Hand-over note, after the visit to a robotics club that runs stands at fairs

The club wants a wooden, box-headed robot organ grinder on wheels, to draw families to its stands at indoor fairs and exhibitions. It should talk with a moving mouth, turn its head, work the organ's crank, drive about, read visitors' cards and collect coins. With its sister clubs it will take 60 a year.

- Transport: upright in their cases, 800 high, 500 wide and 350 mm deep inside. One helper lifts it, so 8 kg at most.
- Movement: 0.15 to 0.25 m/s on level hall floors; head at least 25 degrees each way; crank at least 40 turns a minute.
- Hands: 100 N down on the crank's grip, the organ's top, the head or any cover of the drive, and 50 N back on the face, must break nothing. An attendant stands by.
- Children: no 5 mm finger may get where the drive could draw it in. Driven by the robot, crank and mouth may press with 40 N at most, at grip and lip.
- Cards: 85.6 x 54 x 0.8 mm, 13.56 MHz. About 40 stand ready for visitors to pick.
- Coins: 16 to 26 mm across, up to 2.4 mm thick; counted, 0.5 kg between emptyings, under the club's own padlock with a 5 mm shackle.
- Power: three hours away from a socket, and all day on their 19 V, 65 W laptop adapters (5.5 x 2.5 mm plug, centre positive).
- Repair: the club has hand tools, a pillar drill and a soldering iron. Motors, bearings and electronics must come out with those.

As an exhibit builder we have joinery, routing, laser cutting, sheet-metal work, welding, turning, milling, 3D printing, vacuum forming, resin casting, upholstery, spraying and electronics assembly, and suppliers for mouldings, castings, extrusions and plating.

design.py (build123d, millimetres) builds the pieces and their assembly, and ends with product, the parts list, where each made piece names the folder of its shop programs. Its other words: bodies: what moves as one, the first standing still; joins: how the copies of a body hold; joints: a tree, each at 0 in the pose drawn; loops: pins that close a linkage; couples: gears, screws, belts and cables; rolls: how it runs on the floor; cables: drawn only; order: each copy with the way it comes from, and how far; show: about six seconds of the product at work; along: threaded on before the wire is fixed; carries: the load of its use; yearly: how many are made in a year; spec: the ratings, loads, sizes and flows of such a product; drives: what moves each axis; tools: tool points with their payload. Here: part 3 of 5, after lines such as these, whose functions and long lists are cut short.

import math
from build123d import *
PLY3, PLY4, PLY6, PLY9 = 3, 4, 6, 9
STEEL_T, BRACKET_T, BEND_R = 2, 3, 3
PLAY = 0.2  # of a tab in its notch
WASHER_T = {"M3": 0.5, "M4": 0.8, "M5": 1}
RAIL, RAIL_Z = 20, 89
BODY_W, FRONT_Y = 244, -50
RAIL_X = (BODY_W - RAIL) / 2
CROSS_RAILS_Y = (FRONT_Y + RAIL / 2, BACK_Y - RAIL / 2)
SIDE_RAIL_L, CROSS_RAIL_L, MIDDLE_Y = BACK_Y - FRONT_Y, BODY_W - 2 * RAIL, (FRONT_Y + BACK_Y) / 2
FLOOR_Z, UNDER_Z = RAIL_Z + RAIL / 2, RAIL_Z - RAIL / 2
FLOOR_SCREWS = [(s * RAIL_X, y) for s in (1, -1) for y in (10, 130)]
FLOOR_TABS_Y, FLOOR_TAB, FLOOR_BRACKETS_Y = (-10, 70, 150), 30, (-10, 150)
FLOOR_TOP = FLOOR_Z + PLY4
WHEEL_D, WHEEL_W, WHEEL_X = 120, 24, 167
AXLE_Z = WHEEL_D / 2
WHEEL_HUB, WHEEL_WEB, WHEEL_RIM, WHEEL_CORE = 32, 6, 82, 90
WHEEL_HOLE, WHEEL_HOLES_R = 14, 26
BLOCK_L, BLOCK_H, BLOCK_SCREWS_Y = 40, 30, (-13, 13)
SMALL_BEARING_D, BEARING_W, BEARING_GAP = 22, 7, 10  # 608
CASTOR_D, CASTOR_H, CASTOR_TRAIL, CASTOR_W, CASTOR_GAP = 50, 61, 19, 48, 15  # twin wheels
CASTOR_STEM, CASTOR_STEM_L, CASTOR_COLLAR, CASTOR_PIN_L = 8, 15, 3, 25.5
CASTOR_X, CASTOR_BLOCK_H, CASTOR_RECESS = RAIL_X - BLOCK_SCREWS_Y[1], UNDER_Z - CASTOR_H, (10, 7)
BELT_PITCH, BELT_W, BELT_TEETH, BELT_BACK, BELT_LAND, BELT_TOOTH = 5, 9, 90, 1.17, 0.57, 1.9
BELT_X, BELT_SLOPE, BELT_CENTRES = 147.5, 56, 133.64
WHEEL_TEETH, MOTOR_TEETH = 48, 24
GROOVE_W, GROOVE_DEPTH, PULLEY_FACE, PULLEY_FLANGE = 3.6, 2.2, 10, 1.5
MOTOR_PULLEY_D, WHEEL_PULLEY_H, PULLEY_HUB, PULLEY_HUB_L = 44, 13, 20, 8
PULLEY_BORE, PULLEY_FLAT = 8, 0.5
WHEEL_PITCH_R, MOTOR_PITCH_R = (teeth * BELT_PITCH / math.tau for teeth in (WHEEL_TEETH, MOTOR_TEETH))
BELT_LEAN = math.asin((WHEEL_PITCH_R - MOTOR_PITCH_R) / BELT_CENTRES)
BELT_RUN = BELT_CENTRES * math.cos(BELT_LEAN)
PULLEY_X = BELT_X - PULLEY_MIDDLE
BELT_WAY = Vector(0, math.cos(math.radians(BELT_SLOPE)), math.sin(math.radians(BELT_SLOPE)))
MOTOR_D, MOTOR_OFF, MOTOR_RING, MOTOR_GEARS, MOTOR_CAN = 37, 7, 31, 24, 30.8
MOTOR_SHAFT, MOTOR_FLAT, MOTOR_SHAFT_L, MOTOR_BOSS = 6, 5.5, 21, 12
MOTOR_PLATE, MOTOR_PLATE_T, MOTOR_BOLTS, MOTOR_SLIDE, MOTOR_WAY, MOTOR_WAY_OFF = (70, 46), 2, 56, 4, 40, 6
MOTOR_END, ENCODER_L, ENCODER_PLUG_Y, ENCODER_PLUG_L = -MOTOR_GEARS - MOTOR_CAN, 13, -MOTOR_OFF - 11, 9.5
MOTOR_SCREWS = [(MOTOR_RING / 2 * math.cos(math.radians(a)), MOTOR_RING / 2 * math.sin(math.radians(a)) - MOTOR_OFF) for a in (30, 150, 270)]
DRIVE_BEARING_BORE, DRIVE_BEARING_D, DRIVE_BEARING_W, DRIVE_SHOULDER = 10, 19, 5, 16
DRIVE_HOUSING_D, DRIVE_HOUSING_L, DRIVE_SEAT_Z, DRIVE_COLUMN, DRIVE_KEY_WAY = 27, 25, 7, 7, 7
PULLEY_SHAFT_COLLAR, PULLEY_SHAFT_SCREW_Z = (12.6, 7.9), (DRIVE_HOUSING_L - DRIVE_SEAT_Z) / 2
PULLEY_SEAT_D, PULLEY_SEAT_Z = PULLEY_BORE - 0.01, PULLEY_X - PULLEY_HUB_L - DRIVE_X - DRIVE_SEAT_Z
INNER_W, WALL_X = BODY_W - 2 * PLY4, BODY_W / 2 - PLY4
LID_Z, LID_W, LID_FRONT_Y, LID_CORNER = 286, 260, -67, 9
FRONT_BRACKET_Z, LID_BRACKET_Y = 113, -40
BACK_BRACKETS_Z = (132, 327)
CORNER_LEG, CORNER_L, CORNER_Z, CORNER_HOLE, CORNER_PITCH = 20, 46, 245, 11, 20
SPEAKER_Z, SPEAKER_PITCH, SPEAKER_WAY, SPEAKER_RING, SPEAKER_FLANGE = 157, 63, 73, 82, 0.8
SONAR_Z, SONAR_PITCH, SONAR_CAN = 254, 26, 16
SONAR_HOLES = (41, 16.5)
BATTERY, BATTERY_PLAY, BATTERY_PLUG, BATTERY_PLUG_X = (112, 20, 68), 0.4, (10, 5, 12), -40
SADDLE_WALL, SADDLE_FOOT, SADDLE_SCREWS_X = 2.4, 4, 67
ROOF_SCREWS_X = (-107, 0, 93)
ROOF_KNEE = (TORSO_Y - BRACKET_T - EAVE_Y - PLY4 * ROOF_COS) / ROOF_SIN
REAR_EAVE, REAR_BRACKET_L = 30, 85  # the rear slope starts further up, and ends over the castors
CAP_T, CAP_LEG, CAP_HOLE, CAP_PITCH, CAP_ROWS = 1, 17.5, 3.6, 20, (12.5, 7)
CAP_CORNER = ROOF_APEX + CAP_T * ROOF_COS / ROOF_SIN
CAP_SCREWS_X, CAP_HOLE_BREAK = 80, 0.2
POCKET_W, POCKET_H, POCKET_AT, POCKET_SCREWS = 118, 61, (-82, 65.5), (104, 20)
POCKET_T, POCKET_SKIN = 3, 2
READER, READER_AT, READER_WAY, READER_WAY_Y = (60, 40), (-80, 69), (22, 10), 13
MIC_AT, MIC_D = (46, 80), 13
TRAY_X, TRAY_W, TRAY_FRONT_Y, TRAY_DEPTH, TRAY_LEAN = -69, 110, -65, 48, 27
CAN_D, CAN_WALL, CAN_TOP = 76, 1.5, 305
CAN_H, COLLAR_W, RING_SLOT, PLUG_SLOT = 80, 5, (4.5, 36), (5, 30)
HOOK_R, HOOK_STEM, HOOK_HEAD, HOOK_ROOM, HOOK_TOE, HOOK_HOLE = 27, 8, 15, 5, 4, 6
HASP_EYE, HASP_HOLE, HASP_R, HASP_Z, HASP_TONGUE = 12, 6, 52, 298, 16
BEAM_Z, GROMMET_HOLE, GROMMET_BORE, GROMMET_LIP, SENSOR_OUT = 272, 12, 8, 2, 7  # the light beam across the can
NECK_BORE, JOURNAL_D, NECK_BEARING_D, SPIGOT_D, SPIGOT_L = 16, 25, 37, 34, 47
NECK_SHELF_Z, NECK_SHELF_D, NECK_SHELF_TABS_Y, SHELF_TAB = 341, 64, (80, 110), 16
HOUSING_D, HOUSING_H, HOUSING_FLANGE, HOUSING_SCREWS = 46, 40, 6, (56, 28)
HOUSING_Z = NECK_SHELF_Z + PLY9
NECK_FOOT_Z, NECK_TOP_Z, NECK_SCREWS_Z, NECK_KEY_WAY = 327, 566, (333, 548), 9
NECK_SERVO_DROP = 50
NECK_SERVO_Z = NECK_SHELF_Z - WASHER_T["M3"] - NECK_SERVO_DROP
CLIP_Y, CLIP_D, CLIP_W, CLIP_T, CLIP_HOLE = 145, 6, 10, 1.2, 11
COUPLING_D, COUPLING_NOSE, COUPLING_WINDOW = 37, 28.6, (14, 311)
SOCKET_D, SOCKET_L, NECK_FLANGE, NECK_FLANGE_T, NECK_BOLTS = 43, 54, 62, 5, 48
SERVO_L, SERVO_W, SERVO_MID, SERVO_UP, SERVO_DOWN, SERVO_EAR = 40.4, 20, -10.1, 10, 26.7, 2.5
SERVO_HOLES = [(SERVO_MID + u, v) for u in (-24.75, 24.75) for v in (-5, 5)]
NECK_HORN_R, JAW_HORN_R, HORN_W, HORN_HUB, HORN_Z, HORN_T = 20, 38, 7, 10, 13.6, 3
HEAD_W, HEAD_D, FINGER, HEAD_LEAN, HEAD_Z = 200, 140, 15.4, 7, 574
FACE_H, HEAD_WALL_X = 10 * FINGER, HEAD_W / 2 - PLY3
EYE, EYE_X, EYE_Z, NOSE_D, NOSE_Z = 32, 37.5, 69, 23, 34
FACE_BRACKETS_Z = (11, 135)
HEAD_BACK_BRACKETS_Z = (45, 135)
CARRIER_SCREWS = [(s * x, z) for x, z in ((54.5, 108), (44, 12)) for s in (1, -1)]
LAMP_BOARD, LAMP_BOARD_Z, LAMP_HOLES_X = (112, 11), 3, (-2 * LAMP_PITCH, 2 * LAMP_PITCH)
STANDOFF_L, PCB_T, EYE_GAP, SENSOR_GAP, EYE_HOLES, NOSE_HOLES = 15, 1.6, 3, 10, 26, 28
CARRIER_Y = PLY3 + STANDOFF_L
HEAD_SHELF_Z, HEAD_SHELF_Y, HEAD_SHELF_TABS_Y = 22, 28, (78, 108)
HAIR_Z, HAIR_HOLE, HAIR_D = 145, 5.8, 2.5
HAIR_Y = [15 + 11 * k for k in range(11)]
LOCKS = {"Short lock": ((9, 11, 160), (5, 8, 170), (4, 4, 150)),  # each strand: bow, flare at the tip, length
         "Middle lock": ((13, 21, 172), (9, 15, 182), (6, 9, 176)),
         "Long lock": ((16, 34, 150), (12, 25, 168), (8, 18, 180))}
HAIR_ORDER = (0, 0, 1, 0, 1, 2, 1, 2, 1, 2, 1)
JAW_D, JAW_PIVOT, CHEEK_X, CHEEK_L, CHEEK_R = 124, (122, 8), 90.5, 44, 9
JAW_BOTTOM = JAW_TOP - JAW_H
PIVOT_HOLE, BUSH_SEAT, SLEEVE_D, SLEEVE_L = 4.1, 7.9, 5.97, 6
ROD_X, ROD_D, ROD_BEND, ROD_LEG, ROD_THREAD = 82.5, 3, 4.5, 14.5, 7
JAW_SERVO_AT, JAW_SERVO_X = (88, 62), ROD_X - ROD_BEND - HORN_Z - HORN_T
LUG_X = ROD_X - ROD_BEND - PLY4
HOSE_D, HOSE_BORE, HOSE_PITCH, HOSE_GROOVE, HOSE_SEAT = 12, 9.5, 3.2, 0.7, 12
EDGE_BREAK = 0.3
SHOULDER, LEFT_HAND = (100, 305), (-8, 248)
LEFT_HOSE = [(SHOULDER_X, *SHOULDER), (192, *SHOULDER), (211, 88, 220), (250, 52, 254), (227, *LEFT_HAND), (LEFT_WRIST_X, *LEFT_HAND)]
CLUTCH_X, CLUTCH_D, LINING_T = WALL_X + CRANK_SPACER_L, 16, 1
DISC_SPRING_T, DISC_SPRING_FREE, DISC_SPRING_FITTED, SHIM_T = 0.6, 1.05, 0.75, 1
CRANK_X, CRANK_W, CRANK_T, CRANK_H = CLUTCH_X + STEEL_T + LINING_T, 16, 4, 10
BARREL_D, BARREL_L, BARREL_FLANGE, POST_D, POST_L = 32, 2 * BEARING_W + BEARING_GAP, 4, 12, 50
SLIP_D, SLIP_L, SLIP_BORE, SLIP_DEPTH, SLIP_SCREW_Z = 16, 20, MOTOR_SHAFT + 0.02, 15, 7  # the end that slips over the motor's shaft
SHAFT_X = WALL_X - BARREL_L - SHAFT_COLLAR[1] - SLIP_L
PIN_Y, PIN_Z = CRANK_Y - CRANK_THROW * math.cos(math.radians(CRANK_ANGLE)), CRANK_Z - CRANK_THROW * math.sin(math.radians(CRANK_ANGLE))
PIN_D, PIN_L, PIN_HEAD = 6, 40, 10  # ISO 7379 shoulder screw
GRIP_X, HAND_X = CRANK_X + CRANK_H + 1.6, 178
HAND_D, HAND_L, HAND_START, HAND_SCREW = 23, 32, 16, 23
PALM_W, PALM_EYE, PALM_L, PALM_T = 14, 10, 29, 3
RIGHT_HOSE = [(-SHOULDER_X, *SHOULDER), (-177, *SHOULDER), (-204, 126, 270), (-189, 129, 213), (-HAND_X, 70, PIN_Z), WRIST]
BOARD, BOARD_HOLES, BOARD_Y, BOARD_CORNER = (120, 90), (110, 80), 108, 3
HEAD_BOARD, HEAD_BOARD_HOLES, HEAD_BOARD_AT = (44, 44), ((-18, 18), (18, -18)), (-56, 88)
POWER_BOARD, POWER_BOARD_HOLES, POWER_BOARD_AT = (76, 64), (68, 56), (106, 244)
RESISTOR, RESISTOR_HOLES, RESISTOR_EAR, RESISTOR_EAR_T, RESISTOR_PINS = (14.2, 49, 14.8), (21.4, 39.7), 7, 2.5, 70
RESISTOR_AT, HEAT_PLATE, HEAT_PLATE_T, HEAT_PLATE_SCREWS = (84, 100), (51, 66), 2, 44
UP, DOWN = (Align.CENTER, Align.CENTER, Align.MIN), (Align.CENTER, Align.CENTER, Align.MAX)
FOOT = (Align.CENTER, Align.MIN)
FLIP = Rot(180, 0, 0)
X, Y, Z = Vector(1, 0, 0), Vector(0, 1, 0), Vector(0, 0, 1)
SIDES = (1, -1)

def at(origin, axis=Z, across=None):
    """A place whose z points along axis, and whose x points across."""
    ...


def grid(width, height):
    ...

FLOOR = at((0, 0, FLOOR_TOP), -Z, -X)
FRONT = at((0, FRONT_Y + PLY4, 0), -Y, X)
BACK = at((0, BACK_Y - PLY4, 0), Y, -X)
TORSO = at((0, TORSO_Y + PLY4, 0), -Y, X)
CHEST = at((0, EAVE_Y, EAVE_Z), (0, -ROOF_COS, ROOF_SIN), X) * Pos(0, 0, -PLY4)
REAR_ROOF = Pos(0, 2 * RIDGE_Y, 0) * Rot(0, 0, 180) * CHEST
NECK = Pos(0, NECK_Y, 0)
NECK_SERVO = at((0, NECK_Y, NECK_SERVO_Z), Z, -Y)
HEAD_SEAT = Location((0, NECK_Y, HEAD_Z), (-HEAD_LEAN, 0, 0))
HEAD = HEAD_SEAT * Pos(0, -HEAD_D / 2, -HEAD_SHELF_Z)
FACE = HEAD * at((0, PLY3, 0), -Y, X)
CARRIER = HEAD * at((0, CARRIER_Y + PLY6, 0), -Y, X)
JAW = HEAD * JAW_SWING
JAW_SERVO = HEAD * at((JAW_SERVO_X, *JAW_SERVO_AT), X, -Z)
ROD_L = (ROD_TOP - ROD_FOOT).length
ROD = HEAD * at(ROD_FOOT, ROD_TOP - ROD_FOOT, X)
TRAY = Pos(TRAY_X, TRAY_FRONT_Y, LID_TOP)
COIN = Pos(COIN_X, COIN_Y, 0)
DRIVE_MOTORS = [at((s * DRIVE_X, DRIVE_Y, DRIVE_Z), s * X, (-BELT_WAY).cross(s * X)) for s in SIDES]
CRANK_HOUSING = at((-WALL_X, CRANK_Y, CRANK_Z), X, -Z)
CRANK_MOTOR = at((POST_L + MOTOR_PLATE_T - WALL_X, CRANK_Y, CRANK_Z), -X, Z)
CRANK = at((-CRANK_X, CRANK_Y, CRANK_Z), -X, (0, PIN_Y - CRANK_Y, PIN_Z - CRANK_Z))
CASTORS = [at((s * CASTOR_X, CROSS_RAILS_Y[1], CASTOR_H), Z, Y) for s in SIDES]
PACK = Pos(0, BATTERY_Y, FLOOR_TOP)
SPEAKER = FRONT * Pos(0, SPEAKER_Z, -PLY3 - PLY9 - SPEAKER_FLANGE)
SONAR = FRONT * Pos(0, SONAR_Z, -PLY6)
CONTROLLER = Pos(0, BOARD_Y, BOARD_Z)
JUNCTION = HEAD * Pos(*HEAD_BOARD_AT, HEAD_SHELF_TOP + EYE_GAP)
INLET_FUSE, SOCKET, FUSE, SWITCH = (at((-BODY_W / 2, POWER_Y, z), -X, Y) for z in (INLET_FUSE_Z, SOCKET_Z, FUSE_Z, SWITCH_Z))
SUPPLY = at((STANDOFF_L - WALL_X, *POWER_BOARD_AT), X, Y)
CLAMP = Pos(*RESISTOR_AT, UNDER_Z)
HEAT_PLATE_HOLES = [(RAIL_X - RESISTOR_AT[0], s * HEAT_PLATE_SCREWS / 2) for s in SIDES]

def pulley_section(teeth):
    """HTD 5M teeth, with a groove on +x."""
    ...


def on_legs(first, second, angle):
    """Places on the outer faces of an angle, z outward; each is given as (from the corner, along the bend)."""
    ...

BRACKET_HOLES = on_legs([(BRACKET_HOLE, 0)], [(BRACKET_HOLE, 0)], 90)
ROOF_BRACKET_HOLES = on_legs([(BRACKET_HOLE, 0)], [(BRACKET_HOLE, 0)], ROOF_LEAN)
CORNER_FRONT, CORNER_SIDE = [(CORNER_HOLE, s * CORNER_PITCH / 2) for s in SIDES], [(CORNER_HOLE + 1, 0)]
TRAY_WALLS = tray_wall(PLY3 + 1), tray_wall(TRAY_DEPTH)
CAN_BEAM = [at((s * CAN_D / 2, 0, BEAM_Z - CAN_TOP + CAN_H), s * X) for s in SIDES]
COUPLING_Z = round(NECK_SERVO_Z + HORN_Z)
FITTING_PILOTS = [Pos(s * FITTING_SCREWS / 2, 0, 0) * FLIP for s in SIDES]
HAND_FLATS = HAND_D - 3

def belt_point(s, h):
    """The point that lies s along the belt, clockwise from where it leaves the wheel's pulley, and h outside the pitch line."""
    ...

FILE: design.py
def make_belt():
    tooth = [(-1.6, 0), (-0.7, BELT_TOOTH), (0.7, BELT_TOOTH), (1.6, 0)]
    big, small = belt_point(0, BELT_BACK), belt_point(BELT_RUN, BELT_BACK)
    with BuildPart() as belt:
        with BuildSketch():
            with BuildLine():
                Line(big, small)
                ThreePointArc(small, (BELT_CENTRES + MOTOR_PITCH_R + BELT_BACK, 0), (small[0], -small[1]))
                Line((small[0], -small[1]), (big[0], -big[1]))
                ThreePointArc((big[0], -big[1]), (-WHEEL_PITCH_R - BELT_BACK, 0), big)
            make_face()
            Polygon(*[belt_point((k + 0.5) * BELT_PITCH + u, -BELT_LAND - depth) for k in range(BELT_TEETH) for u, depth in tooth], align=None,
                    mode=Mode.SUBTRACT)
        extrude(amount=BELT_W / 2, both=True)
    return belt.part


def make_motor_pulley():
    with BuildPart() as pulley:
        extrude(pulley_section(MOTOR_TEETH), amount=PULLEY_FACE + 2 * PULLEY_FLANGE)
        with Locations((0, 0, 0), (0, 0, PULLEY_FACE + PULLEY_FLANGE)):
            Cylinder(MOTOR_PULLEY_D / 2, PULLEY_FLANGE, align=UP)
        Cylinder(PULLEY_HUB / 2, PULLEY_HUB_L, align=DOWN)
        Hole(PULLEY_BORE / 2 + 0.01)
        with Locations(at((0, PULLEY_HUB / 2, -PULLEY_HUB_L / 2), Y)):
            Hole(4 / 2, PULLEY_HUB / 2)
    return pulley.part

def make_gear_motor():
    with BuildPart() as motor:
        with Locations((0, -MOTOR_OFF, 0)):
            Cylinder(MOTOR_D / 2, MOTOR_GEARS, align=DOWN)
            Cylinder(34.5 / 2, -MOTOR_END, align=DOWN)
            with PolarLocations(MOTOR_RING / 2, 6, 30):
                Hole(1.5, 3.6)
        fillet(motor.edges().group_by(Axis.Z)[0], 2)
        Cylinder(MOTOR_BOSS / 2, 6, align=UP)
        Cylinder(MOTOR_SHAFT / 2 + 0.03, 12, mode=Mode.SUBTRACT)
        with Locations((0, -MOTOR_OFF, MOTOR_END)):
            Cylinder(7, ENCODER_L, align=DOWN)  # rear bearing and the encoder's magnet
            with Locations((0, 0, -2.5)):
                Cylinder(32.5 / 2, PCB_T, align=DOWN)  # the encoder's board
        with Locations((0, ENCODER_PLUG_Y, MOTOR_END - ENCODER_PLUG_L)):
            Box(15, 6, 7, align=UP)
    return motor.part


def make_gear_motor_shaft():
    with BuildPart() as shaft:
        with Locations((0, 0, MOTOR_SHAFT_L)):
            Cylinder(MOTOR_SHAFT / 2, MOTOR_SHAFT_L + 5.9, align=DOWN)
        chamfer(shaft.edges().group_by(Axis.Z)[-1], 0.5)
        with Locations((0, MOTOR_FLAT - MOTOR_SHAFT / 2, MOTOR_SHAFT_L)):
            Box(MOTOR_SHAFT, MOTOR_SHAFT, 12, align=(Align.CENTER, Align.MIN, Align.MAX), mode=Mode.SUBTRACT)
    return shaft.part


CASTOR_AXLE = at((CASTOR_TRAIL, 0, CASTOR_D / 2 - CASTOR_H), Y)
CASTOR_WHEEL_W = (CASTOR_W - CASTOR_GAP) / 2


def make_castor_stem():
    """z = 0 is the top of its hexagon."""
    with BuildPart() as stem:
        Cylinder(CASTOR_STEM / 2, CASTOR_STEM_L, align=UP)
        chamfer(stem.edges().group_by(Axis.Z)[-1], 1)
        with BuildSketch():
            RegularPolygon(12.8 / 2, 6, major_radius=False)
        extrude(amount=-CASTOR_COLLAR)
        Cylinder(CASTOR_STEM / 2, CASTOR_PIN_L, align=DOWN)
    return stem.part


def make_castor_fork():
    """The hood over the twin wheels, with its boss and axle."""
    with BuildPart() as fork:
        with BuildSketch(Plane.XZ):
            with Locations((CASTOR_TRAIL, CASTOR_D / 2 - CASTOR_H)):
                Circle(CASTOR_D / 2 + 3)
                Rectangle(3 * CASTOR_D, 3 * CASTOR_D, rotation=35, align=(Align.CENTER, Align.MAX), mode=Mode.SUBTRACT)
        extrude(amount=CASTOR_W / 2 - 0.5, both=True)
        with Locations((0, 0, -CASTOR_COLLAR - PLAY)):
            Cylinder(CASTOR_GAP / 2 + 1.5, CASTOR_D / 2, align=DOWN)
        with Locations(CASTOR_AXLE):
            Cylinder(15, CASTOR_GAP)
            with Locations(*[(0, 0, s * (CASTOR_W + CASTOR_GAP) / 4) for s in SIDES]):
                Cylinder(CASTOR_D / 2 + 1, CASTOR_WHEEL_W, mode=Mode.SUBTRACT)
            Cylinder(3, CASTOR_W - 8)
        Cylinder(CASTOR_STEM / 2 + 0.1, CASTOR_PIN_L + PLAY, align=DOWN, mode=Mode.SUBTRACT)
    return fork.part


def make_castor_wheel():
    """One of a castor's two; its outer face is z = 0."""
    with BuildPart() as wheel:
        Cylinder(CASTOR_D / 2, CASTOR_WHEEL_W - 0.3, align=DOWN)
        fillet(wheel.edges().filter_by(GeomType.CIRCLE), 2.5)
        Hole(18, 1.5)
        Cylinder(6, 3, align=DOWN)
        with Locations((0, 0, -3.9)):
            Cylinder(3.1, CASTOR_WHEEL_W, align=DOWN, mode=Mode.SUBTRACT)
    return wheel.part


def make_servo_case():
    with BuildPart() as case:
        with BuildSketch(Plane.XY.offset(-SERVO_DOWN)):
            with Locations((SERVO_MID, 0)):
                RectangleRounded(SERVO_L, SERVO_W, 1)
        extrude(amount=SERVO_UP + SERVO_DOWN)
        with BuildSketch():
            with Locations((SERVO_MID, 0)):
                RectangleRounded(54.5, SERVO_W, 1.6)
            with Locations(*SERVO_HOLES):
                Circle(2.2, mode=Mode.SUBTRACT)
        extrude(amount=SERVO_EAR)
        with Locations((0, 0, SERVO_UP)):
            Cylinder(6.5, 1.6, align=UP)
            with Locations((-8, 0, 0)):
                Cylinder(5, 1.6, align=UP)
            Cylinder(3, 4, mode=Mode.SUBTRACT)
    return case.part


def make_servo_output(reach):
    """The spline with its single horn and screw."""
    with BuildPart() as output:
        with Locations((0, 0, SERVO_UP - 1.9)):
            Cylinder(2.95, HORN_Z + HORN_T + 1.5 - SERVO_UP + 1.9, align=UP)
        with Locations((0, 0, HORN_Z + HORN_T)):
            Cylinder(HORN_HUB / 2, HORN_T + 1.5, align=DOWN)
        with BuildSketch(Plane.XY.offset(HORN_Z)):
            with Locations((reach / 2, 0)):
                SlotCenterToCenter(reach, HORN_W)
            with Locations((reach, 0)):
                Circle((ROD_D + 0.1) / 2, mode=Mode.SUBTRACT)
        extrude(amount=HORN_T)
    return output.part


# ---------------------------------------------------------------- bought parts: hose and twine

def make_hose(points):
    """Strip-wound hose along a curve, with a straight end in each socket; it is drawn from its first point."""
    path = Edge.make_bezier(*[Vector(p) - Vector(points[0]) for p in points])
    turns = round(path.length / HOSE_PITCH)
    crest, groove = HOSE_D / 2, HOSE_D / 2 - HOSE_GROOVE
    stations = [((k + f) / turns, r) for k in range(turns) for f, r in ((0, crest), (0.5, crest), (0.75, groove))] + [(1, crest)]
    across, planes = Z, []
    for u, _ in stations:
        way = path % u
        across = (across - way * across.dot(way)).normalized()
        planes.append(Plane(path @ u, across, way))
    first, last = planes[0].offset(-HOSE_SEAT), planes[-1].offset(HOSE_SEAT)
    skin = [Wire.make_circle(r, plane) for plane, r in zip([first, *planes, last], [crest, *[r for _, r in stations], crest])]
    bore = [Wire.make_circle(HOSE_BORE / 2, plane) for plane in [first, *planes[:-1:3], planes[-1], last]]
    walls = [face for rings in (skin, bore) for face in Solid.make_loft(rings, ruled=True).faces() if face.geom_type != GeomType.PLANE]
    with BuildPart() as hose:
        add(Solid(Shell([*walls, Face(skin[0], [bore[0]]), Face(skin[-1], [bore[-1]])])))
    return hose.part


def make_lock(strands):
    """Three strands of jute, knotted inside the head; z = 0 is the hole, x = 0 the wall's outer face."""
    lays = [(0, 1.52, 0), (1.32, -0.76, 0.8), (-1.32, -0.76, -0.8)]  # y and z in the hole, and the degrees by which it fans out
    with BuildPart() as lock:
        with Locations(at((-PLY3, 0, 0), -X)):
            Cylinder(3.7, 6, align=UP)
        fillet(lock.edges().group_by(Axis.X)[0], 2.5)
        for (y, z, fan), (bow, flare, length) in zip(lays, strands):
            with BuildLine() as strand:
                Line((-PLY3 - 2, 0), (0.5, 0))
                crown = JernArc((0.5, 0), (1, 0), bow, -84)
                fall = TangentArc(crown @ 1, ((bow + flare) / 2 + 2, -0.55 * length), tangent=crown % 1)
                TangentArc(fall @ 1, (flare, -length), tangent=fall % 1)
            with BuildSketch(at((-PLY3 - 2, y, z), X)):
                Circle(HAIR_D / 2)
            sweep(path=Location((0, y, z), (90 + fan, 0, 0)) * strand.wire())
    return lock.part


# ---------------------------------------------------------------- bought parts: electrics

EYE_DOTS = [((i - 3.5) * EYE / 8, (k - 3.5) * EYE / 8) for i in range(8) for k in range(8)]
EYE_PINS = [((k - 3.5) * 2.54, s * 12) for k in range(8) for s in SIDES]
EYE_SOCKETS, EYE_THICK, EYE_HEADERS = 6, 7, 28


def make_eye_board():
    """MAX7219 driver; its back is z = 0, and its two five-pin headers point back."""
    with BuildPart() as board:
        Box(EYE, EYE, PCB_T, align=UP)
        with Locations(*grid(EYE_HOLES, EYE_HOLES)):
            Hole(1.3)
        with Locations((0, 0, PCB_T)):
            Box(15.4, 7.5, 2.4, align=UP)
            with GridLocations(0, 24, 1, 2):
                Box(20.3, 2.5, EYE_SOCKETS, align=UP)
        with Locations(*[(x, y, PCB_T + EYE_SOCKETS) for x, y in EYE_PINS]):
            Hole(0.58 / 2, 4.5)
        with GridLocations(EYE_HEADERS, 0, 2, 1):
            Box(2.5, 12.7, 9, align=DOWN)
    return board.part


def make_eye_matrix():
    with BuildPart() as matrix:
        with BuildSketch():
            Rectangle(EYE, EYE)
        extrude(amount=EYE_THICK)
        with BuildSketch(Plane.XY.offset(EYE_THICK)):
            with Locations(*EYE_DOTS):
                Circle(1.5)
        extrude(amount=-2, mode=Mode.SUBTRACT)
        Box(EYE - 1, EYE - 1, EYE_THICK - 2, align=UP, mode=Mode.SUBTRACT)
    return matrix.part


def make_eye_diodes():
    """The 64 diodes, potted in the matrix's black frame."""
    with BuildPart() as leds:
        Box(EYE - 1, EYE - 1, EYE_THICK - 2, align=UP)
        with BuildSketch():
            with Locations(*EYE_DOTS):
                Circle(1.48)
        extrude(amount=EYE_THICK)
        with Locations(*EYE_PINS):
            Cylinder(0.6 / 2, 4, align=DOWN)
    return leds.part


def make_nose_board():
    with BuildPart() as board:
        Box(32.4, 24, PCB_T, align=UP)
        with GridLocations(NOSE_HOLES, 0, 2, 1):
            Hole(1.2)
        with Locations((0, 8, 0)):
            Box(7.6, 2.5, 9, align=DOWN)  # header
        with Locations((0, -8, 0)):
            with GridLocations(9, 0, 2, 1):
                Box(6.5, 6.5, 5, align=DOWN)  # trimmers
        Box(10, 4, 1.6, align=DOWN)
    return board.part


def make_nose_lens():
    base, rise = CARRIER_Y - SENSOR_GAP - PCB_T - PLY3 - PLAY, 5
    with BuildPart() as lens:
        Box(NOSE_D + 0.4, NOSE_D + 0.4, base, align=UP)
        with BuildSketch(Plane.XZ):
            with BuildLine():
                Polyline((0, rise + NOSE_D / 2), (0, 0), (NOSE_D / 2, 0), (NOSE_D / 2, rise))
                CenterArc((0, rise), NOSE_D / 2, 0, 90)
            make_face()
        revolve(axis=Axis.Z)
    return lens.part


def make_range_finder_board():
    """HC-SR04; its front is z = 0."""
    with BuildPart() as board:
        Box(45, 20.5, PCB_T, align=DOWN)
        with Locations(*grid(*SONAR_HOLES)):
            Hole(1.15)
        with Locations((0, -8, -PCB_T)):
            Box(10, 2.5, 6, align=DOWN)  # header
        with Locations((0, 0, -PCB_T)):
            with GridLocations(13, 0, 3, 1):
                Box(4, 9, 1.6, align=DOWN)
    return board.part


def make_range_finder_can():
    with BuildPart() as can:
        Cylinder(SONAR_CAN / 2, 12, align=UP)
        fillet(can.edges().group_by(Axis.Z)[-1], 0.6)
        with Locations((0, 0, 12)):
            Hole(SONAR_CAN / 2 - 2, 1.5)
    return can.part


def make_card_reader():
    with BuildPart() as reader:
        with BuildSketch():
            RectangleRounded(*READER, 2)
        extrude(amount=PCB_T)
        with Locations((0, READER_WAY_Y, 0)):
            Box(READER_WAY[0] - 4, READER_WAY[1] - 4, 5, align=DOWN)  # chip and plug
    return reader.part


def make_microphone():
    """A 9.7 mm electret capsule in its rubber sleeve; its front is z = 0."""
    with BuildPart() as microphone:
        Cylinder(MIC_D / 2, 6, align=DOWN)
        Hole(3.5, 1)
        with Locations((0, 0, -6)):
            with GridLocations(2.54, 0, 2, 1):
                Cylinder(0.3, 3, align=DOWN)
    return microphone.part


def make_coin_sensor():
    """The beam's sender or receiver: a barrel that is a push fit in its grommet, with a collar on z = 0 and its lens below."""
    with BuildPart() as sensor:
        Cylinder(GROMMET_BORE / 2 + 0.15, CAN_WALL + 2 * GROMMET_LIP, align=DOWN)
        chamfer(sensor.edges().group_by(Axis.Z)[0], 0.8)
        Cylinder(GROMMET_BORE / 2 + 1, SENSOR_OUT, align=UP)
        with Locations((0, 0, -CAN_WALL - 2 * GROMMET_LIP)):
            Cylinder(2.5, 1, align=UP, mode=Mode.SUBTRACT)
    return sensor.part


def make_battery():
    """The pack in its shrink sleeve, with its keyed socket on top."""
    with BuildPart() as battery:
        with BuildSketch():
            RectangleRounded(*BATTERY[:2], 8)
        extrude(amount=BATTERY[2])
        with Locations((BATTERY_PLUG_X, 0, BATTERY[2])):
            Box(*BATTERY_PLUG, align=UP)
    return battery.part


def make_clamp_resistor():
    """In a finned aluminium housing with two ears, as the HS50; it lies along y."""
    width, length, height = RESISTOR
    with BuildPart() as resistor:
        with BuildSketch(Plane.XZ):
            Rectangle(width, height, align=FOOT)
            with Locations((0, height)):
                with GridLocations(3, 0, 4, 1):
                    Rectangle(1.4, 3, mode=Mode.SUBTRACT)
        extrude(amount=length / 2, both=True)
        with BuildSketch():
            with Locations(*[(x / 2, y) for x, y in grid(*RESISTOR_HOLES)[::3]]):
                SlotCenterToCenter(RESISTOR_HOLES[0] / 2, RESISTOR_EAR)
            with Locations(*grid(*RESISTOR_HOLES)[::3]):
                Circle(3.2 / 2, mode=Mode.SUBTRACT)
        extrude(amount=RESISTOR_EAR_T)
        with Locations(at((0, 0, height / 2), Y)):
            Cylinder(1.25, RESISTOR_PINS)
    return resistor.part


def make_speaker_frame():
    """78 mm full-range unit; the flange's back is z = 0."""
    with BuildPart() as frame:
        with BuildSketch():
            RectangleRounded(78, 78, 8)
            Circle(35, mode=Mode.SUBTRACT)
            with Locations(*grid(SPEAKER_PITCH, SPEAKER_PITCH)):
                Circle(2, mode=Mode.SUBTRACT)
        extrude(amount=SPEAKER_FLANGE)
        with BuildSketch(Plane.XZ):  # basket, pole plates and magnet
            Polygon((0, -34), (24, -34), (24, -31), (25, -31), (25, -23), (24, -23), (24, -20), (28, -20), (35.9, 0), (35.9, 0.8), (35, 0.8),
                    (27.1, -19.2), (0, -19.2), align=None)
        revolve(axis=Axis.Z)
        with Locations((0, 0, -9.6)):
            with PolarLocations(31.5, 4):
                Box(12, 28, 10, mode=Mode.SUBTRACT)
        with Locations((3, -27, -20), (-3, -27, -20)):
            Box(2.4, 10, 0.5, align=DOWN)  # tags
    return frame.part


def make_speaker_cone():
    with BuildPart() as cone:
        with BuildSketch(Plane.XZ):
            with BuildLine():
                for z in (0.8, 1.3):
                    Line((36.2, z), (34.5, z))
                    ThreePointArc((34.5, z), (31.5, z + 2.2), (28.5, z))
                    Line((28.5, z), (9.6, z - 17.5))
                    ThreePointArc((9.6, z - 17.5), (4.8, z - 15), (0, z - 14.1))
                Line((36.2, 0.8), (36.2, 1.3))
                Line((0, -13.3), (0, -12.8))
            make_face()
        revolve(axis=Axis.Z)
    return cone.part


def make_power_socket():
    """For the 5.5 x 2.5 barrel plug of a 19 V laptop adapter, centre positive."""
    with BuildPart() as socket:
        Cylinder(13.8 / 2, 2, align=UP)
        Cylinder(6, 14, align=DOWN)
        with Locations((0, 0, 2)):
            Hole(3.15, 10)
        with Locations((0, 0, -8)):
            Cylinder(1.22, 8, align=UP)
        with Locations((0, 0, -14), (0, 4, -14)):  # pin and sleeve
            Box(2.2, 0.4, 4.5, align=DOWN)
    return socket.part


def make_fuse_holder():
    with BuildPart() as holder:
        Cylinder(7.5, 3, align=UP)
        Cylinder(6, 10, align=UP)
        Cylinder(6, 12, align=DOWN)
        Cylinder(5, 26, align=DOWN)
        with Locations((0, 0, 10)):
            Box(8, 1.2, 3, mode=Mode.SUBTRACT)
        with Locations((0, 3, -26), (0, -3, -26)):
            Box(2.8, 0.5, 5, align=DOWN)
    return holder.part


SWITCH_PIVOT, SWITCH_THROW = 3.8, 26


def make_switch_body():
    with BuildPart() as body:
        with Locations((0, 0, -PLY4)):
            Box(17.5, 29, 20, align=DOWN)
            Cylinder(6, 12, align=UP)
        with Locations((0, 0, SWITCH_PIVOT)):
            Sphere(3.05, mode=Mode.SUBTRACT)
            Cone(2.4, 4.4, 4.2, align=UP, mode=Mode.SUBTRACT)
        with Locations((0, 9.5, -24), (0, 0, -24)):
            Box(6.3, 0.8, 8, align=DOWN)
    return body.part


def make_switch_lever():
    with BuildPart() as lever:
        Sphere(3)
        Cone(1.6, 3, 21.7, align=UP)
        fillet(lever.edges().group_by(Axis.Z)[-1], 1.5)
    return lever.part


# ---------------------------------------------------------------- where each copy sits

COPIES = []  # (piece, use, body, place)


def put(piece, use, places, body="body"):
    COPIES.extend((piece, use, body, place) for place in (places if isinstance(places, list) else [places]))


def places(piece, use=None):
    return [place for name, job, _, place in COPIES if name == piece and use in (None, job)]


def names(piece, *uses):
    jobs = [job for name, job, _, _ in COPIES if name == piece]
    return [f"{piece}-{k + 1}" for k, job in enumerate(jobs) if not uses or job in uses]


def size_of(screw):
    return screw.split()[-1].split("x")[0]


def washered(screw, use, seats, body="body"):
    """Screws with a washer under the head."""
    put(f"Washer {size_of(screw)}", f"{use} heads", seats, body)
    put(screw, use, [seat * Pos(0, 0, WASHER_T[size_of(screw)]) for seat in seats], body)


def nuts(size, use, seats, grip, body="body", kind="Lock nut"):
    """Washers and nuts, the grip behind the screws' seats."""
    backs = [seat * Pos(0, 0, -grip) * FLIP for seat in seats]
    put(f"Washer {size}", use, backs, body)
    put(f"{kind} {size}", use, [back * Pos(0, 0, WASHER_T[size]) for back in backs], body)


def bolt(screw, use, seats, grip, body="body", kind="Lock nut"):
    put(screw, use, seats, body)
    nuts(size_of(screw), use, seats, grip, body, kind)


BRACKET_SCREWS = {PLY3: "M3x6", PLY4: "M3x8", PLY4 + PLY3: "M3x10"}  # by the plywood that they pass


def bracket(use, corners, panel, wall, body="body"):
    """Corner brackets: a sunk screw through the panel, a button head through the side wall."""
    put("Corner bracket", use, corners, body)
    for corner, thick in zip(corners, panel):
        put(f"Sunk screw {BRACKET_SCREWS[thick]}", use, corner * BRACKET_HOLES[0] * Pos(0, 0, thick), body)
    put(f"Screw {BRACKET_SCREWS[wall]}", use, [corner * BRACKET_HOLES[1] * Pos(0, 0, wall) for corner in corners], body)


def corners_of(panel, half, heights):
    return [panel * at((s * half, v, 0), -Z, -s * X) for s in SIDES for v in heights]


def upright(x, y=0, z=0):
    """A panel in the yz plane, from x toward +x."""
    return at((x, y, z), X, Y)


# Set screws, the crank pin and all machine screws without a lock nut get a threadlocker that is safe on plastics; it isn't drawn

# Base frame, floor and castors
put("Cross rail", "front", at((0, CROSS_RAILS_Y[0], RAIL_Z), X, Y))
put("Cross rail", "rear", at((0, CROSS_RAILS_Y[1], RAIL_Z), X, Y))
put("Side rail", "frame", [at((s * RAIL_X, MIDDLE_Y, RAIL_Z), Y, X) for s in SIDES])
for side, s in zip(("left", "right"), SIDES):
    put("Wide washer M5", side, [at((s * BODY_W / 2, y, RAIL_Z), s * X) for y in CROSS_RAILS_Y])  # it bridges the slot's lips
    put("Screw M5x30", side, [washer * Pos(0, 0, 1) for washer in places("Wide washer M5", side)])
put("Floor", "floor", FLOOR)
washered("Screw M5x10", "floor", [Pos(x, y, FLOOR_TOP) for x, y in FLOOR_SCREWS])
put("Slot nut", "sides", [at((x, y, FLOOR_Z), Z, Y) for x, y in FLOOR_SCREWS])
put("Slot nut", "sides", [at((s * RAIL_X, y, UNDER_Z), -Z, Y) for s in SIDES for y in BLOCK_SCREWS_Y])
put("Axle block", "axles", [Pos(s * RAIL_X, 0, AXLE_Z) for s in SIDES])
put("Cap screw M5x35", "axles", [at((s * RAIL_X, y, UNDER_Z - BLOCK_H), -Z) for s in SIDES for y in BLOCK_SCREWS_Y])
for side, out, castor in zip(("left", "right"), SIDES, CASTORS):  # one under each rear corner
    put("Castor block", side, castor)
    put("Cap screw M5x16", "castor", [castor * Pos(0, y, CASTOR_RECESS[1]) * FLIP for y in BLOCK_SCREWS_Y])
    put("Slot nut", "sides", at((out * RAIL_X, CROSS_RAILS_Y[1], UNDER_Z), -Z, Y))
    put("Slot nut", "rear", at((out * (2 * CASTOR_X - RAIL_X), CROSS_RAILS_Y[1], UNDER_Z), -Z, X))
    put("Castor stem", side, castor)
    put("Castor fork", side, castor, f"{side} castor")
    for k, s in enumerate(SIDES, 1):
        put("Castor wheel", side, castor * Pos(CASTOR_AXLE.position) * at((0, s * CASTOR_W / 2, 0), s * Y), f"{side} castor wheel {k}")

# Battery
put("Battery", "battery", PACK)
put("Battery saddle", "battery", PACK)
washered("Screw M5x14", "battery", [Pos(s * SADDLE_SCREWS_X, CROSS_RAILS_Y[1], FLOOR_TOP + SADDLE_FOOT) for s in SIDES])
put("Slot nut", "rear", [at((s * SADDLE_SCREWS_X, CROSS_RAILS_Y[1], FLOOR_Z), Z, X) for s in SIDES])

# Controller, power board and the clamp's resistor
for piece, use, place, holes in (("Controller board", "controller", CONTROLLER, BOARD_HOLES), ("Power board", "supply", SUPPLY, POWER_BOARD_HOLES)):
    put(piece, use, place)
    put("Standoff M3x15", use, [place * Pos(x, y, -STANDOFF_L) for x, y in grid(*holes)])
    put("Screw M3x8", use, [place * Pos(x, y, -STANDOFF_L - PLY4) * FLIP for x, y in grid(*holes)])
    put("Screw M3x6", use, [place * Pos(x, y, PCB_T) for x, y in grid(*holes)])
put("Heat plate", "clamp", CLAMP * Pos(0, 0, -HEAT_PLATE_T))
put("Clamp resistor", "clamp", CLAMP)  # heat sink paste lies under it and between plate and rail; it isn't drawn
bolt("Screw M3x10", "clamp", [CLAMP * Pos(x, y, RESISTOR_EAR_T) for x, y in grid(*RESISTOR_HOLES)[::3]], RESISTOR_EAR_T + HEAT_PLATE_T)
washered("Screw M5x8", "clamp", [CLAMP * Pos(x, y, -HEAT_PLATE_T) * FLIP for x, y in HEAT_PLATE_HOLES])
put("Slot nut", "sides", [CLAMP * at((x, y, 0), -Z, Y) for x, y in HEAT_PLATE_HOLES])


def motor(use, place, body, turn, screw="Screw M3x5", housing=0):
    """A gear motor on its plate; turn is the angle at which its shaft stands, housing the length of what lies between the two."""
    put("Gear motor", use, place)
    put("Gear motor shaft", use, place * Rot(0, 0, turn), body)
    put("Motor plate", use, place * Pos(0, 0, housing))
    put(screw, use, [place * Pos(x, y, housing + MOTOR_PLATE_T) for x, y in MOTOR_SCREWS])


def plate_holes(place, z):
    return [place * Pos(s * MOTOR_BOLTS / 2, -MOTOR_OFF, z) for s in SIDES]


# Wheels and belt drives; each pulley stands with a groove under a tooth of the belt
WHEEL_TURN = math.degrees(math.pi / 2 - BELT_LEAN + BELT_PITCH / 2 / WHEEL_PITCH_R)
MOTOR_TURN = 90 + math.remainder(math.degrees((BELT_RUN - BELT_PITCH / 2) / MOTOR_PITCH_R - BELT_LEAN), 360 / MOTOR_TEETH)
for side, s, drive in zip(("left", "right"), SIDES, DRIVE_MOTORS):
    axle = at((0, 0, AXLE_Z), s * X, BELT_WAY)
    wheel, wheel_body = axle * Rot(0, 0, WHEEL_TURN), f"{side} wheel"
    seats = (WHEEL_X - WHEEL_W / 2, WHEEL_X + WHEEL_W / 2 - BEARING_W)
    put("Axle bolt", side, axle * Pos(0, 0, BODY_W / 2 - RAIL) * FLIP)
    put("Axle spacer", side, axle * Pos(0, 0, BODY_W / 2))
    put("Bearing spacer", side, axle * Pos(0, 0, seats[0] + BEARING_W))
    put("Axle washer", side, axle * Pos(0, 0, WHEEL_X + WHEEL_W / 2))
    put("Lock nut M8", side, axle * Pos(0, 0, WHEEL_X + WHEEL_W / 2 + SHIM_T))
    for seat, use in zip(seats, (f"{side} inner", f"{side} outer")):
        put("Wheel bearing inner", use, axle * Pos(0, 0, seat))
        put("Wheel bearing outer", use, axle * Pos(0, 0, seat), wheel_body)
    put("Wheel core", side, wheel * Pos(0, 0, WHEEL_X), wheel_body)
    put("Wheel tyre", side, wheel * Pos(0, 0, WHEEL_X), wheel_body)
    put("Wheel pulley", side, wheel * Pos(0, 0, PULLEY_X), wheel_body)
    pegs = [wheel * Rot(0, 0, 120 * k) * Pos(WHEEL_HOLES_R, 0, WHEEL_X + WHEEL_WEB / 2) for k in range(3)]
    put("Peg washer", side, pegs, wheel_body)
    put("Tapping screw 4.2x16", side, [peg * Pos(0, 0, 1.2) for peg in pegs], wheel_body)
    put("Belt", side, axle * Pos(0, 0, BELT_X))
    pulley = axle * Pos(BELT_CENTRES, 0, PULLEY_X) * Rot(0, 0, MOTOR_TURN)
    spindle, turning = drive * Pos(0, 0, DRIVE_SEAT_Z) * Rot(0, 0, MOTOR_TURN - 90), f"{side} motor"
    motor(side, drive, turning, MOTOR_TURN - 90, "Screw M3x30", DRIVE_HOUSING_L)
    put("Drive housing", side, drive)
    for seat, use in zip((DRIVE_SEAT_Z, DRIVE_HOUSING_L - DRIVE_BEARING_W), (f"{side} inner", f"{side} outer")):
        put("Drive bearing outer", use, drive * Pos(0, 0, seat))
        put("Drive bearing inner", use, drive * Pos(0, 0, seat), turning)
    put("Pulley shaft", side, spindle, turning)
    put("Set screw M4x4", side, spindle * at((0, MOTOR_FLAT - MOTOR_SHAFT / 2 + 4, PULLEY_SHAFT_SCREW_Z), Y), turning)
    washered("Screw M4x16", side, plate_holes(drive, DRIVE_HOUSING_L + MOTOR_PLATE_T))
    nuts("M4", side, plate_holes(drive, DRIVE_HOUSING_L + MOTOR_PLATE_T), MOTOR_PLATE_T + PLY4)
    put("Motor pulley", side, pulley, turning)
    put("Set screw M4x6", side, pulley * at((0, PULLEY_SEAT_D / 2 - PULLEY_FLAT + 6, -PULLEY_HUB_L / 2), Y), turning)

# Organ and torso
put("Left side", "left", upright(WALL_X))
put("Right side", "right", upright(-BODY_W / 2))
put("Organ front", "front", FRONT)
put("Back", "back", BACK)
put("Torso front", "torso", TORSO)
put("Organ lid", "lid", Pos(0, 0, LID_Z))
bracket("base", corners_of(FLOOR, WALL_X, FLOOR_BRACKETS_Y), [PLY4] * 4, PLY4)
bracket("front", corners_of(FRONT, WALL_X, [FRONT_BRACKET_Z]), [PLY4] * 2, PLY4)
bracket("back", corners_of(BACK, WALL_X, BACK_BRACKETS_Z), [PLY4] * 4, PLY4)
bracket("lid", corners_of(Pos(0, 0, LID_Z), WALL_X, [LID_BRACKET_Y]), [PLY4, PLY4 + PLY3], PLY4)
bracket("rear roof", corners_of(REAR_ROOF, WALL_X, [REAR_BRACKET_L]), [PLY4] * 2, PLY4)
CORNER_PLATES = [at((s * (BODY_W / 2 + CAP_T), FRONT_Y - CAP_T, CORNER_Z), Y, -s * X) for s in SIDES]
put("Corner plate", "corners", CORNER_PLATES)
put("Wide washer M4", "corner fronts", [plate * hole for plate in CORNER_PLATES for hole in on_legs(CORNER_FRONT, [], 90)])
bolt("Screw M4x12", "corner fronts", [washer * Pos(0, 0, 1) for washer in places("Wide washer M4", "corner fronts")], 1 + CAP_T + PLY4)
bolt("Screw M4x12", "corner sides", [plate * hole for plate in CORNER_PLATES for hole in on_legs([], CORNER_SIDE, 90)], CAP_T + PLY4)
put("Grille board", "speaker", FRONT * Pos(0, 0, -PLY3))
put("Speaker frame", "speaker", SPEAKER)
put("Speaker cone", "speaker", SPEAKER)
put("Speaker ring", "speaker", SPEAKER * Pos(0, 0, SPEAKER_FLANGE))
put("Tapping screw 2.9x9.5", "speaker", [SPEAKER * Pos(x, z, 0) * FLIP for x, z in grid(SPEAKER_PITCH, SPEAKER_PITCH)])
put("Range finder pad", "range finder", SONAR)
put("Range finder board", "range finder", SONAR)
put("Range finder can", "range finder", [SONAR * Pos(s * SONAR_PITCH / 2, 0, 0) for s in SIDES])
put("Tapping screw 2.2x6.5", "range finder", [SONAR * Pos(x, z, -PCB_T) * FLIP for x, z in grid(*SONAR_HOLES)[::3]])
put("Power socket", "power", SOCKET)
put("Fuse holder", "power", FUSE)
put("Inlet fuse holder", "power", INLET_FUSE)
put("Switch body", "power", SWITCH)
put("Switch lever", "power", SWITCH * Pos(0, 0, SWITCH_PIVOT) * Rot(-SWITCH_THROW / 2, 0, 0), "switch lever")
put("Panel nut", "power", [place * Pos(0, 0, -PLY4) * FLIP for place in (SOCKET, FUSE, INLET_FUSE)])
put("Panel nut", "switch", SWITCH)

# Roof, with what the chest carries
POCKET = CHEST * Pos(*POCKET_AT, PLY4 + POCKET_SKIN)
put("Chest plate", "roof", CHEST)
put("Rear roof", "roof", REAR_ROOF)
for use, x in zip(("chest", "torso", "torso"), ROOF_SCREWS_X):  # the bracket under the pocket stays on the chest plate, the others on the torso
    knee = CHEST * at((x, ROOF_KNEE, 0), -Z, Y)
    put("Roof bracket", use, knee)
    put("Sunk screw M3x8", use, knee * ROOF_BRACKET_HOLES[0] * Pos(0, 0, PLY4))
    put("Screw M3x8", use, knee * ROOF_BRACKET_HOLES[1] * Pos(0, 0, -BRACKET_T - PLY4) * FLIP)
put("Shoulder strip", "ridge", CHEST * at((0, CAP_CORNER, PLY4 + CAP_T), -Z, -Y))
bolt("Screw M3x10", "ridge", [REAR_ROOF * Pos(s * CAP_SCREWS_X, CAP_CORNER - CAP_ROWS[0], PLY4 + CAP_T) for s in SIDES], CAP_T + PLY4)
put("Card reader", "pocket", CHEST * Pos(*READER_AT, PLY4))
put("Pocket base", "pocket", POCKET * Pos(0, 0, -POCKET_SKIN))
put("Pocket frame", "pocket", POCKET)
put("Pocket cover", "pocket", POCKET * Pos(0, 0, POCKET_T))
bolt("Sunk screw M3x12", "pocket", [POCKET * Pos(s * POCKET_SCREWS[0] / 2, POCKET_SCREWS[1], POCKET_T) for s in SIDES], POCKET_T + POCKET_SKIN + PLY4,
     kind="Nut")
put("Microphone", "chest", CHEST * Pos(*MIC_AT, PLY4))

# Card tray and coin box
put("Tray floor", "tray", TRAY)
put("Tray side", "left", TRAY * upright(TRAY_W / 2 - PLY3))
put("Tray side", "right", TRAY * upright(-TRAY_W / 2))
put("Tray front", "tray", TRAY * TRAY_WALLS[0])
put("Tray back", "tray", TRAY * TRAY_WALLS[1])
put("Coin can", "coins", COIN * Pos(0, 0, CAN_TOP - CAN_H))
put("Grommet", "coins", [COIN * Pos(0, 0, CAN_TOP - CAN_H) * hole for hole in CAN_BEAM])
COIN_SENDER, COIN_RECEIVER = (grommet * Pos(0, 0, GROMMET_LIP) for grommet in places("Grommet"))
put("Coin sender", "coins", COIN_SENDER)
put("Coin sensor", "coins", COIN_RECEIVER)
put("Coin floor", "coins", COIN * Pos(0, 0, CAN_TOP - CAN_H))
put("Coin cup", "coins", COIN * Pos(0, 0, CAN_TOP - CAN_H + PLY4))
put("Coin collar", "coins", COIN * Pos(0, 0, LID_Z - PLY4))
put("Coin plug", "coins", COIN * Pos(0, 0, CAN_TOP - PLY4))
put("Coin ring", "coins", COIN * Pos(0, 0, CAN_TOP))
put("Coin disc", "coins", COIN * Pos(0, 0, CAN_TOP + PLY6))
put("Hasp", "coins", COIN * at((HASP_R, STEEL_T / 2, HASP_Z), -Y, X))

put("Coin hook", "coins", COIN * at((-HOOK_R, STEEL_T / 2, CAN_TOP), -Y, X))
put("Hasp staple", "coins", COIN * at((HASP_R, -STEEL_T / 2 - 0.5, HASP_Z), -Y, X))

# Neck: two 6805 bearings carry the head, and the servo only turns it
put("Neck shelf", "neck", Pos(0, 0, NECK_SHELF_Z))
put("Neck housing", "neck", NECK * Pos(0, 0, HOUSING_Z))
for use, z in (("lower", HOUSING_Z), ("upper", HOUSING_Z + HOUSING_H - BEARING_W)):
    put("Neck bearing outer", use, NECK * Pos(0, 0, z))
    put("Neck bearing inner", use, NECK * Pos(0, 0, z), "head")
put("Neck spacer", "neck", NECK * Pos(0, 0, HOUSING_Z + BEARING_W), "head")
put("Standoff M3x50", "neck", [NECK * Pos(x, y, NECK_SERVO_Z) for x, y in grid(*HOUSING_SCREWS)])
put("Washer M3", "neck shelf", [post * Pos(0, 0, NECK_SERVO_DROP) for post in places("Standoff M3x50")])
washered("Screw M3x20", "neck housing", [NECK * Pos(x, y, HOUSING_Z + HOUSING_FLANGE) for x, y in grid(*HOUSING_SCREWS)])
put("Screw M3x10", "neck", [NECK * Pos(x, y, NECK_SERVO_Z - PLY4) * FLIP for x, y in grid(*HOUSING_SCREWS)])
put("Neck servo plate", "neck", NECK_SERVO * Pos(0, 0, -PLY4))
put("Harness clip", "neck", at((0, CLIP_Y, NECK_SERVO_Z - PLY4), -Z, X))
bolt("Screw M4x14", "clip", [Pos(CLIP_HOLE, CLIP_Y, NECK_SERVO_Z)], PLY4 + 2 * CLIP_T)
put("Insert M4x4", "neck", [NECK * at((0, EDGE_BREAK - d / 2, z), -Y) for d, z in zip((JOURNAL_D, SPIGOT_D), NECK_SCREWS_Z)], "head")
put("Neck tube", "neck", NECK * Pos(0, 0, NECK_FOOT_Z), "head")
put("Neck coupling", "neck", NECK * Pos(0, 0, COUPLING_Z), "head")
put("Screw M4x10", "coupling", NECK * at((0, 0.5 - COUPLING_D / 2, NECK_SCREWS_Z[0]), -Y), "head")
put("Screw M4x10", "neck", NECK * at((0, 0.5 - SOCKET_D / 2, NECK_SCREWS_Z[1]), -Y), "head")
put("Neck bracket", "neck", HEAD_SEAT, "head")
washered("Screw M4x20", "neck bracket", [HEAD_SEAT * Pos(x, y, PLY6) for x, y in grid(NECK_BOLTS, NECK_BOLTS)], "head")
nuts("M4", "neck bracket", places("Washer M4", "neck bracket heads"), PLY6 + NECK_FLANGE_T, "head")
put("Neck servo output", "neck servo", NECK_SERVO * Rot(0, 0, 90), "head")
put("Jaw servo output", "jaw servo", JAW_SERVO * Rot(0, 0, -90), "jaw horn")
for use, servo, seat, body in (("neck servo", NECK_SERVO, Pos(0, 0, SERVO_EAR), "body"), ("jaw servo", JAW_SERVO, Pos(0, 0, -PLY4) * FLIP, "head")):
    put("Servo case", use, servo, body)
    washered("Screw M3x12", use, [servo * Pos(x, y, 0) * seat for x, y in SERVO_HOLES], body)
    nuts("M3", use, places("Washer M3", f"{use} heads"), SERVO_EAR + PLY4, body)

# Head
HEAD_BACK = HEAD * at((0, HEAD_D - PLY3, 0), Y, -X)
put("Face panel", "head", FACE, "head")
put("Head back", "head", HEAD_BACK, "head")
put("Head side", "left", HEAD * upright(HEAD_WALL_X), "head")
put("Head side", "right", HEAD * upright(-HEAD_W / 2), "head")
put("Head top", "head", HEAD * Pos(0, 0, FACE_H - PLY3), "head")
put("Head shelf", "head", HEAD * Pos(0, 0, HEAD_SHELF_Z), "head")
put("Jaw servo stand", "head", HEAD * upright(JAW_SERVO_X - PLY4), "head")
bracket("face", corners_of(FACE, HEAD_WALL_X, FACE_BRACKETS_Z), [PLY3] * 4, PLY3, "head")
bracket("head back", corners_of(HEAD_BACK, HEAD_WALL_X, HEAD_BACK_BRACKETS_Z), [PLY3] * 4, PLY3, "head")
put("Head board", "junction", JUNCTION, "head")
put("Spacer 2.5x3", "junction", [JUNCTION * Pos(x, y, -EYE_GAP) for x, y in HEAD_BOARD_HOLES], "head")
put("Tapping screw 2.2x9.5", "junction", [JUNCTION * Pos(x, y, PCB_T) for x, y in HEAD_BOARD_HOLES], "head")
put("Eye carrier", "carrier", CARRIER, "head")
put("Standoff M3x15", "carrier", [CARRIER * Pos(x, z, PLY6) for x, z in CARRIER_SCREWS], "head")
put("Sunk screw M3x8", "carrier", [FACE * Pos(x, z, PLY3) for x, z in CARRIER_SCREWS], "head")
put("Screw M3x10", "carrier", [CARRIER * Pos(x, z, 0) * FLIP for x, z in CARRIER_SCREWS], "head")
EYES = [CARRIER * Pos(s * EYE_X, EYE_Z, PLY6 + EYE_GAP) for s in SIDES]
NOSE, LAMPS = (CARRIER * Pos(0, z, PLY6 + SENSOR_GAP) for z in (NOSE_Z, LAMP_BOARD_Z))
SENSOR_POSTS = [NOSE * Pos(s * NOSE_HOLES / 2, 0, 0) for s in SIDES] + [LAMPS * Pos(x, 0, 0) for x in LAMP_HOLES_X]
put("Eye board", "eyes", EYES, "head")
put("Eye matrix", "eyes", [eye * Pos(0, 0, PCB_T + EYE_SOCKETS) for eye in EYES], "head")
put("Eye diodes", "eyes", places("Eye matrix"), "head")
put("Spacer 2.5x3", "eyes", [eye * Pos(x, z, -EYE_GAP) for eye in EYES for x, z in grid(EYE_HOLES, EYE_HOLES)], "head")
put("Tapping screw 2.2x9.5", "eyes", [eye * Pos(x, z, PCB_T) for eye in EYES for x, z in grid(EYE_HOLES, EYE_HOLES)], "head")
put("Nose board", "nose", NOSE, "head")
put("Nose lens", "nose", NOSE * Pos(0, 0, PCB_T), "head")
put("Lamp board", "lamps", LAMPS, "head")
put("Spacer 2.5x10", "nose", [post * Pos(0, 0, -SENSOR_GAP) for post in SENSOR_POSTS], "head")
put("Tapping screw 2.2x16", "nose", [post * Pos(0, 0, PCB_T) for post in SENSOR_POSTS], "head")
for side, s in zip(("left", "right"), SIDES):
    for y, kind in zip(HAIR_Y, HAIR_ORDER):
        put(list(LOCKS)[kind], side, at((HEAD * Pos(s * HEAD_W / 2, y, HAIR_Z)).position, Z, s * X), "head")

# Jaw: the servo's horn, the rod and the jaw are a four-bar linkage
put("Jaw floor", "jaw", JAW * Pos(0, 0, JAW_BOTTOM), "jaw")
put("Jaw wall", "jaw", [JAW * at((0, PLY3, JAW_BOTTOM), -Y, X), JAW * at((0, JAW_D - PLY3, JAW_BOTTOM), Y, -X)], "jaw")
put("Jaw side", "jaw", [JAW * at((s * HEAD_WALL_X, JAW_D / 2, JAW_BOTTOM), s * X, s * Y) for s in SIDES], "jaw")
put("Jaw cheek", "jaw", [JAW * upright(CHEEK_X), JAW * upright(-CHEEK_X - PLY4)], "jaw")
put("Jaw lug", "jaw", JAW * upright(LUG_X), "jaw")
for side, s in zip(("left", "right"), SIDES):
    pivot = HEAD * at((0, *JAW_PIVOT), s * X)
    put("Jaw bush", "jaw", pivot * Pos(0, 0, CHEEK_X + PLY4), "jaw")
    put("Wide washer M4", f"{side} pivot", pivot * Pos(0, 0, HEAD_WALL_X - 1), "head")
    put("Pivot sleeve", f"{side} pivot", pivot * Pos(0, 0, HEAD_WALL_X - 1 - SLEEVE_L), "head")
    bolt("Screw M4x16", f"{side} pivot", [pivot * Pos(0, 0, HEAD_W / 2)], PLY3 + 1 + SLEEVE_L, "head")
put("Jaw rod", "rod", ROD, "jaw rod")
put("Lock nut M3", "rod", [ROD * at((-ROD_BEND - PLY4 - PLAY, 0, 0), -X), ROD * at((-ROD_BEND - HORN_T - PLAY, 0, ROD_L), -X)], "jaw rod")

# Arms and crank
for use, s, (y, z), fitting, ferrule, body in (("left arm", 1, LEFT_HAND, "Hose fitting", "Ferrule", "body"),
                                               ("left arm", 1, SHOULDER, "Shoulder fitting", "Shoulder ferrule", "body"),
                                               ("right arm", -1, SHOULDER, "Shoulder fitting", "Shoulder ferrule", "right arm")):
    seat = at((s * BODY_W / 2, y, z), s * X, Z)
    put(fitting, use, seat)
    put(ferrule, use, seat, body)
    put("Tapping screw 2.9x13", use, [seat * pilot * Pos(0, 0, PLY4) for pilot in FITTING_PILOTS])
put("Left hose", "left arm", Pos(*LEFT_HOSE[0]))
put("Right hose", "right arm", Pos(*RIGHT_HOSE[0]), "right arm")
CRANK_SHAFT = CRANK * Pos(0, 0, SHAFT_X - CRANK_X)
put("Crank housing", "crank", CRANK_HOUSING)
put("Insert M4x6", "crank", [seat * FLIP for seat in plate_holes(CRANK_HOUSING, 0)] + plate_holes(CRANK_HOUSING, POST_L))
washered("Screw M4x10", "crank wall", [seat * FLIP for seat in plate_holes(CRANK_HOUSING, -PLY4)])
washered("Screw M4x10", "crank motor", plate_holes(CRANK_HOUSING, POST_L + MOTOR_PLATE_T))
for use, z in (("outer", 0), ("inner", BARREL_L - BEARING_W)):
    put("Crank bearing outer", use, CRANK_HOUSING * Pos(0, 0, z))
    put("Crank bearing inner", use, CRANK_HOUSING * Pos(0, 0, z), "crank")
put("Bearing spacer", "barrel", CRANK_HOUSING * Pos(0, 0, BEARING_W), "crank")
put("Crank spacer", "crank", CRANK * Pos(0, 0, WALL_X - CRANK_X), "crank")
put("Crank shaft", "crank", CRANK_SHAFT, "crank")
put("Set screw M4x6", "crank shaft", CRANK_SHAFT * at((0, MOTOR_FLAT - MOTOR_SHAFT / 2 + 6, SLIP_SCREW_Z), Y), "crank")
motor("crank", CRANK_MOTOR, "crank", (CRANK_MOTOR.inverse() * CRANK).orientation.Z)
PIN = at((0, PIN_Y, PIN_Z), -X, Y)
HAND = at((-HAND_X, PIN_Y + HAND_START, PIN_Z), Y, -X)
put("Crank", "crank", CRANK, "crank")
# The clutch: with a key in the shaft's socket, one turn of the nut from snug sets the springs to 380 N, and they lie flat half a turn later.
# The crank then slips at 1.2 N m, or 40 N at the grip, well before the gears give way at 1.8 N m.
# Under the motor it doesn't slip, and so the crank turns with its shaft
CLUTCH_SPRINGS, SPRING_PAIR = CRANK * Pos(0, 0, CRANK_T + LINING_T + STEEL_T), 2 * DISC_SPRING_FITTED
for use, lining, washer in (("inner", -LINING_T, -LINING_T - STEEL_T), ("outer", CRANK_T, CRANK_T + LINING_T)):
    put("Clutch lining", use, CRANK * Pos(0, 0, lining), "crank")
    put("Clutch washer", use, CRANK * Pos(0, 0, washer), "crank")
for use, z in (("inner", 0), ("outer", SPRING_PAIR + SHIM_T)):  # four in series: two pairs, rim to rim, with a flat seat between them
    rims = CLUTCH_SPRINGS * Pos(0, 0, z + DISC_SPRING_FITTED)
    put("Disc spring", use, [rims * FLIP, rims], "crank")
put("Axle washer", "crank", CLUTCH_SPRINGS * Pos(0, 0, SPRING_PAIR), "crank")
put("Lock nut M8", "crank", CLUTCH_SPRINGS * Pos(0, 0, 2 * SPRING_PAIR + SHIM_T), "crank")
put("Grip washer", "crank", PIN * Pos(0, 0, CRANK_X + CRANK_H), "crank")
put("Crank pin", "crank", PIN * Pos(0, 0, CRANK_X + CRANK_H + PIN_L), "crank")
put("Grip", "hand", PIN * Pos(0, 0, GRIP_X), "right hand")
put("Palm", "hand", PIN * Pos(0, 0, HAND_X - PALM_T / 2), "right hand")
put("Hand", "hand", HAND, "right hand")
put("Thumb screw", "hand", HAND * at((HAND_FLATS / 2, 0, HAND_SCREW - HAND_START), X), "right hand")
nuts("M3", "hand", places("Thumb screw"), HAND_FLATS, "right hand")
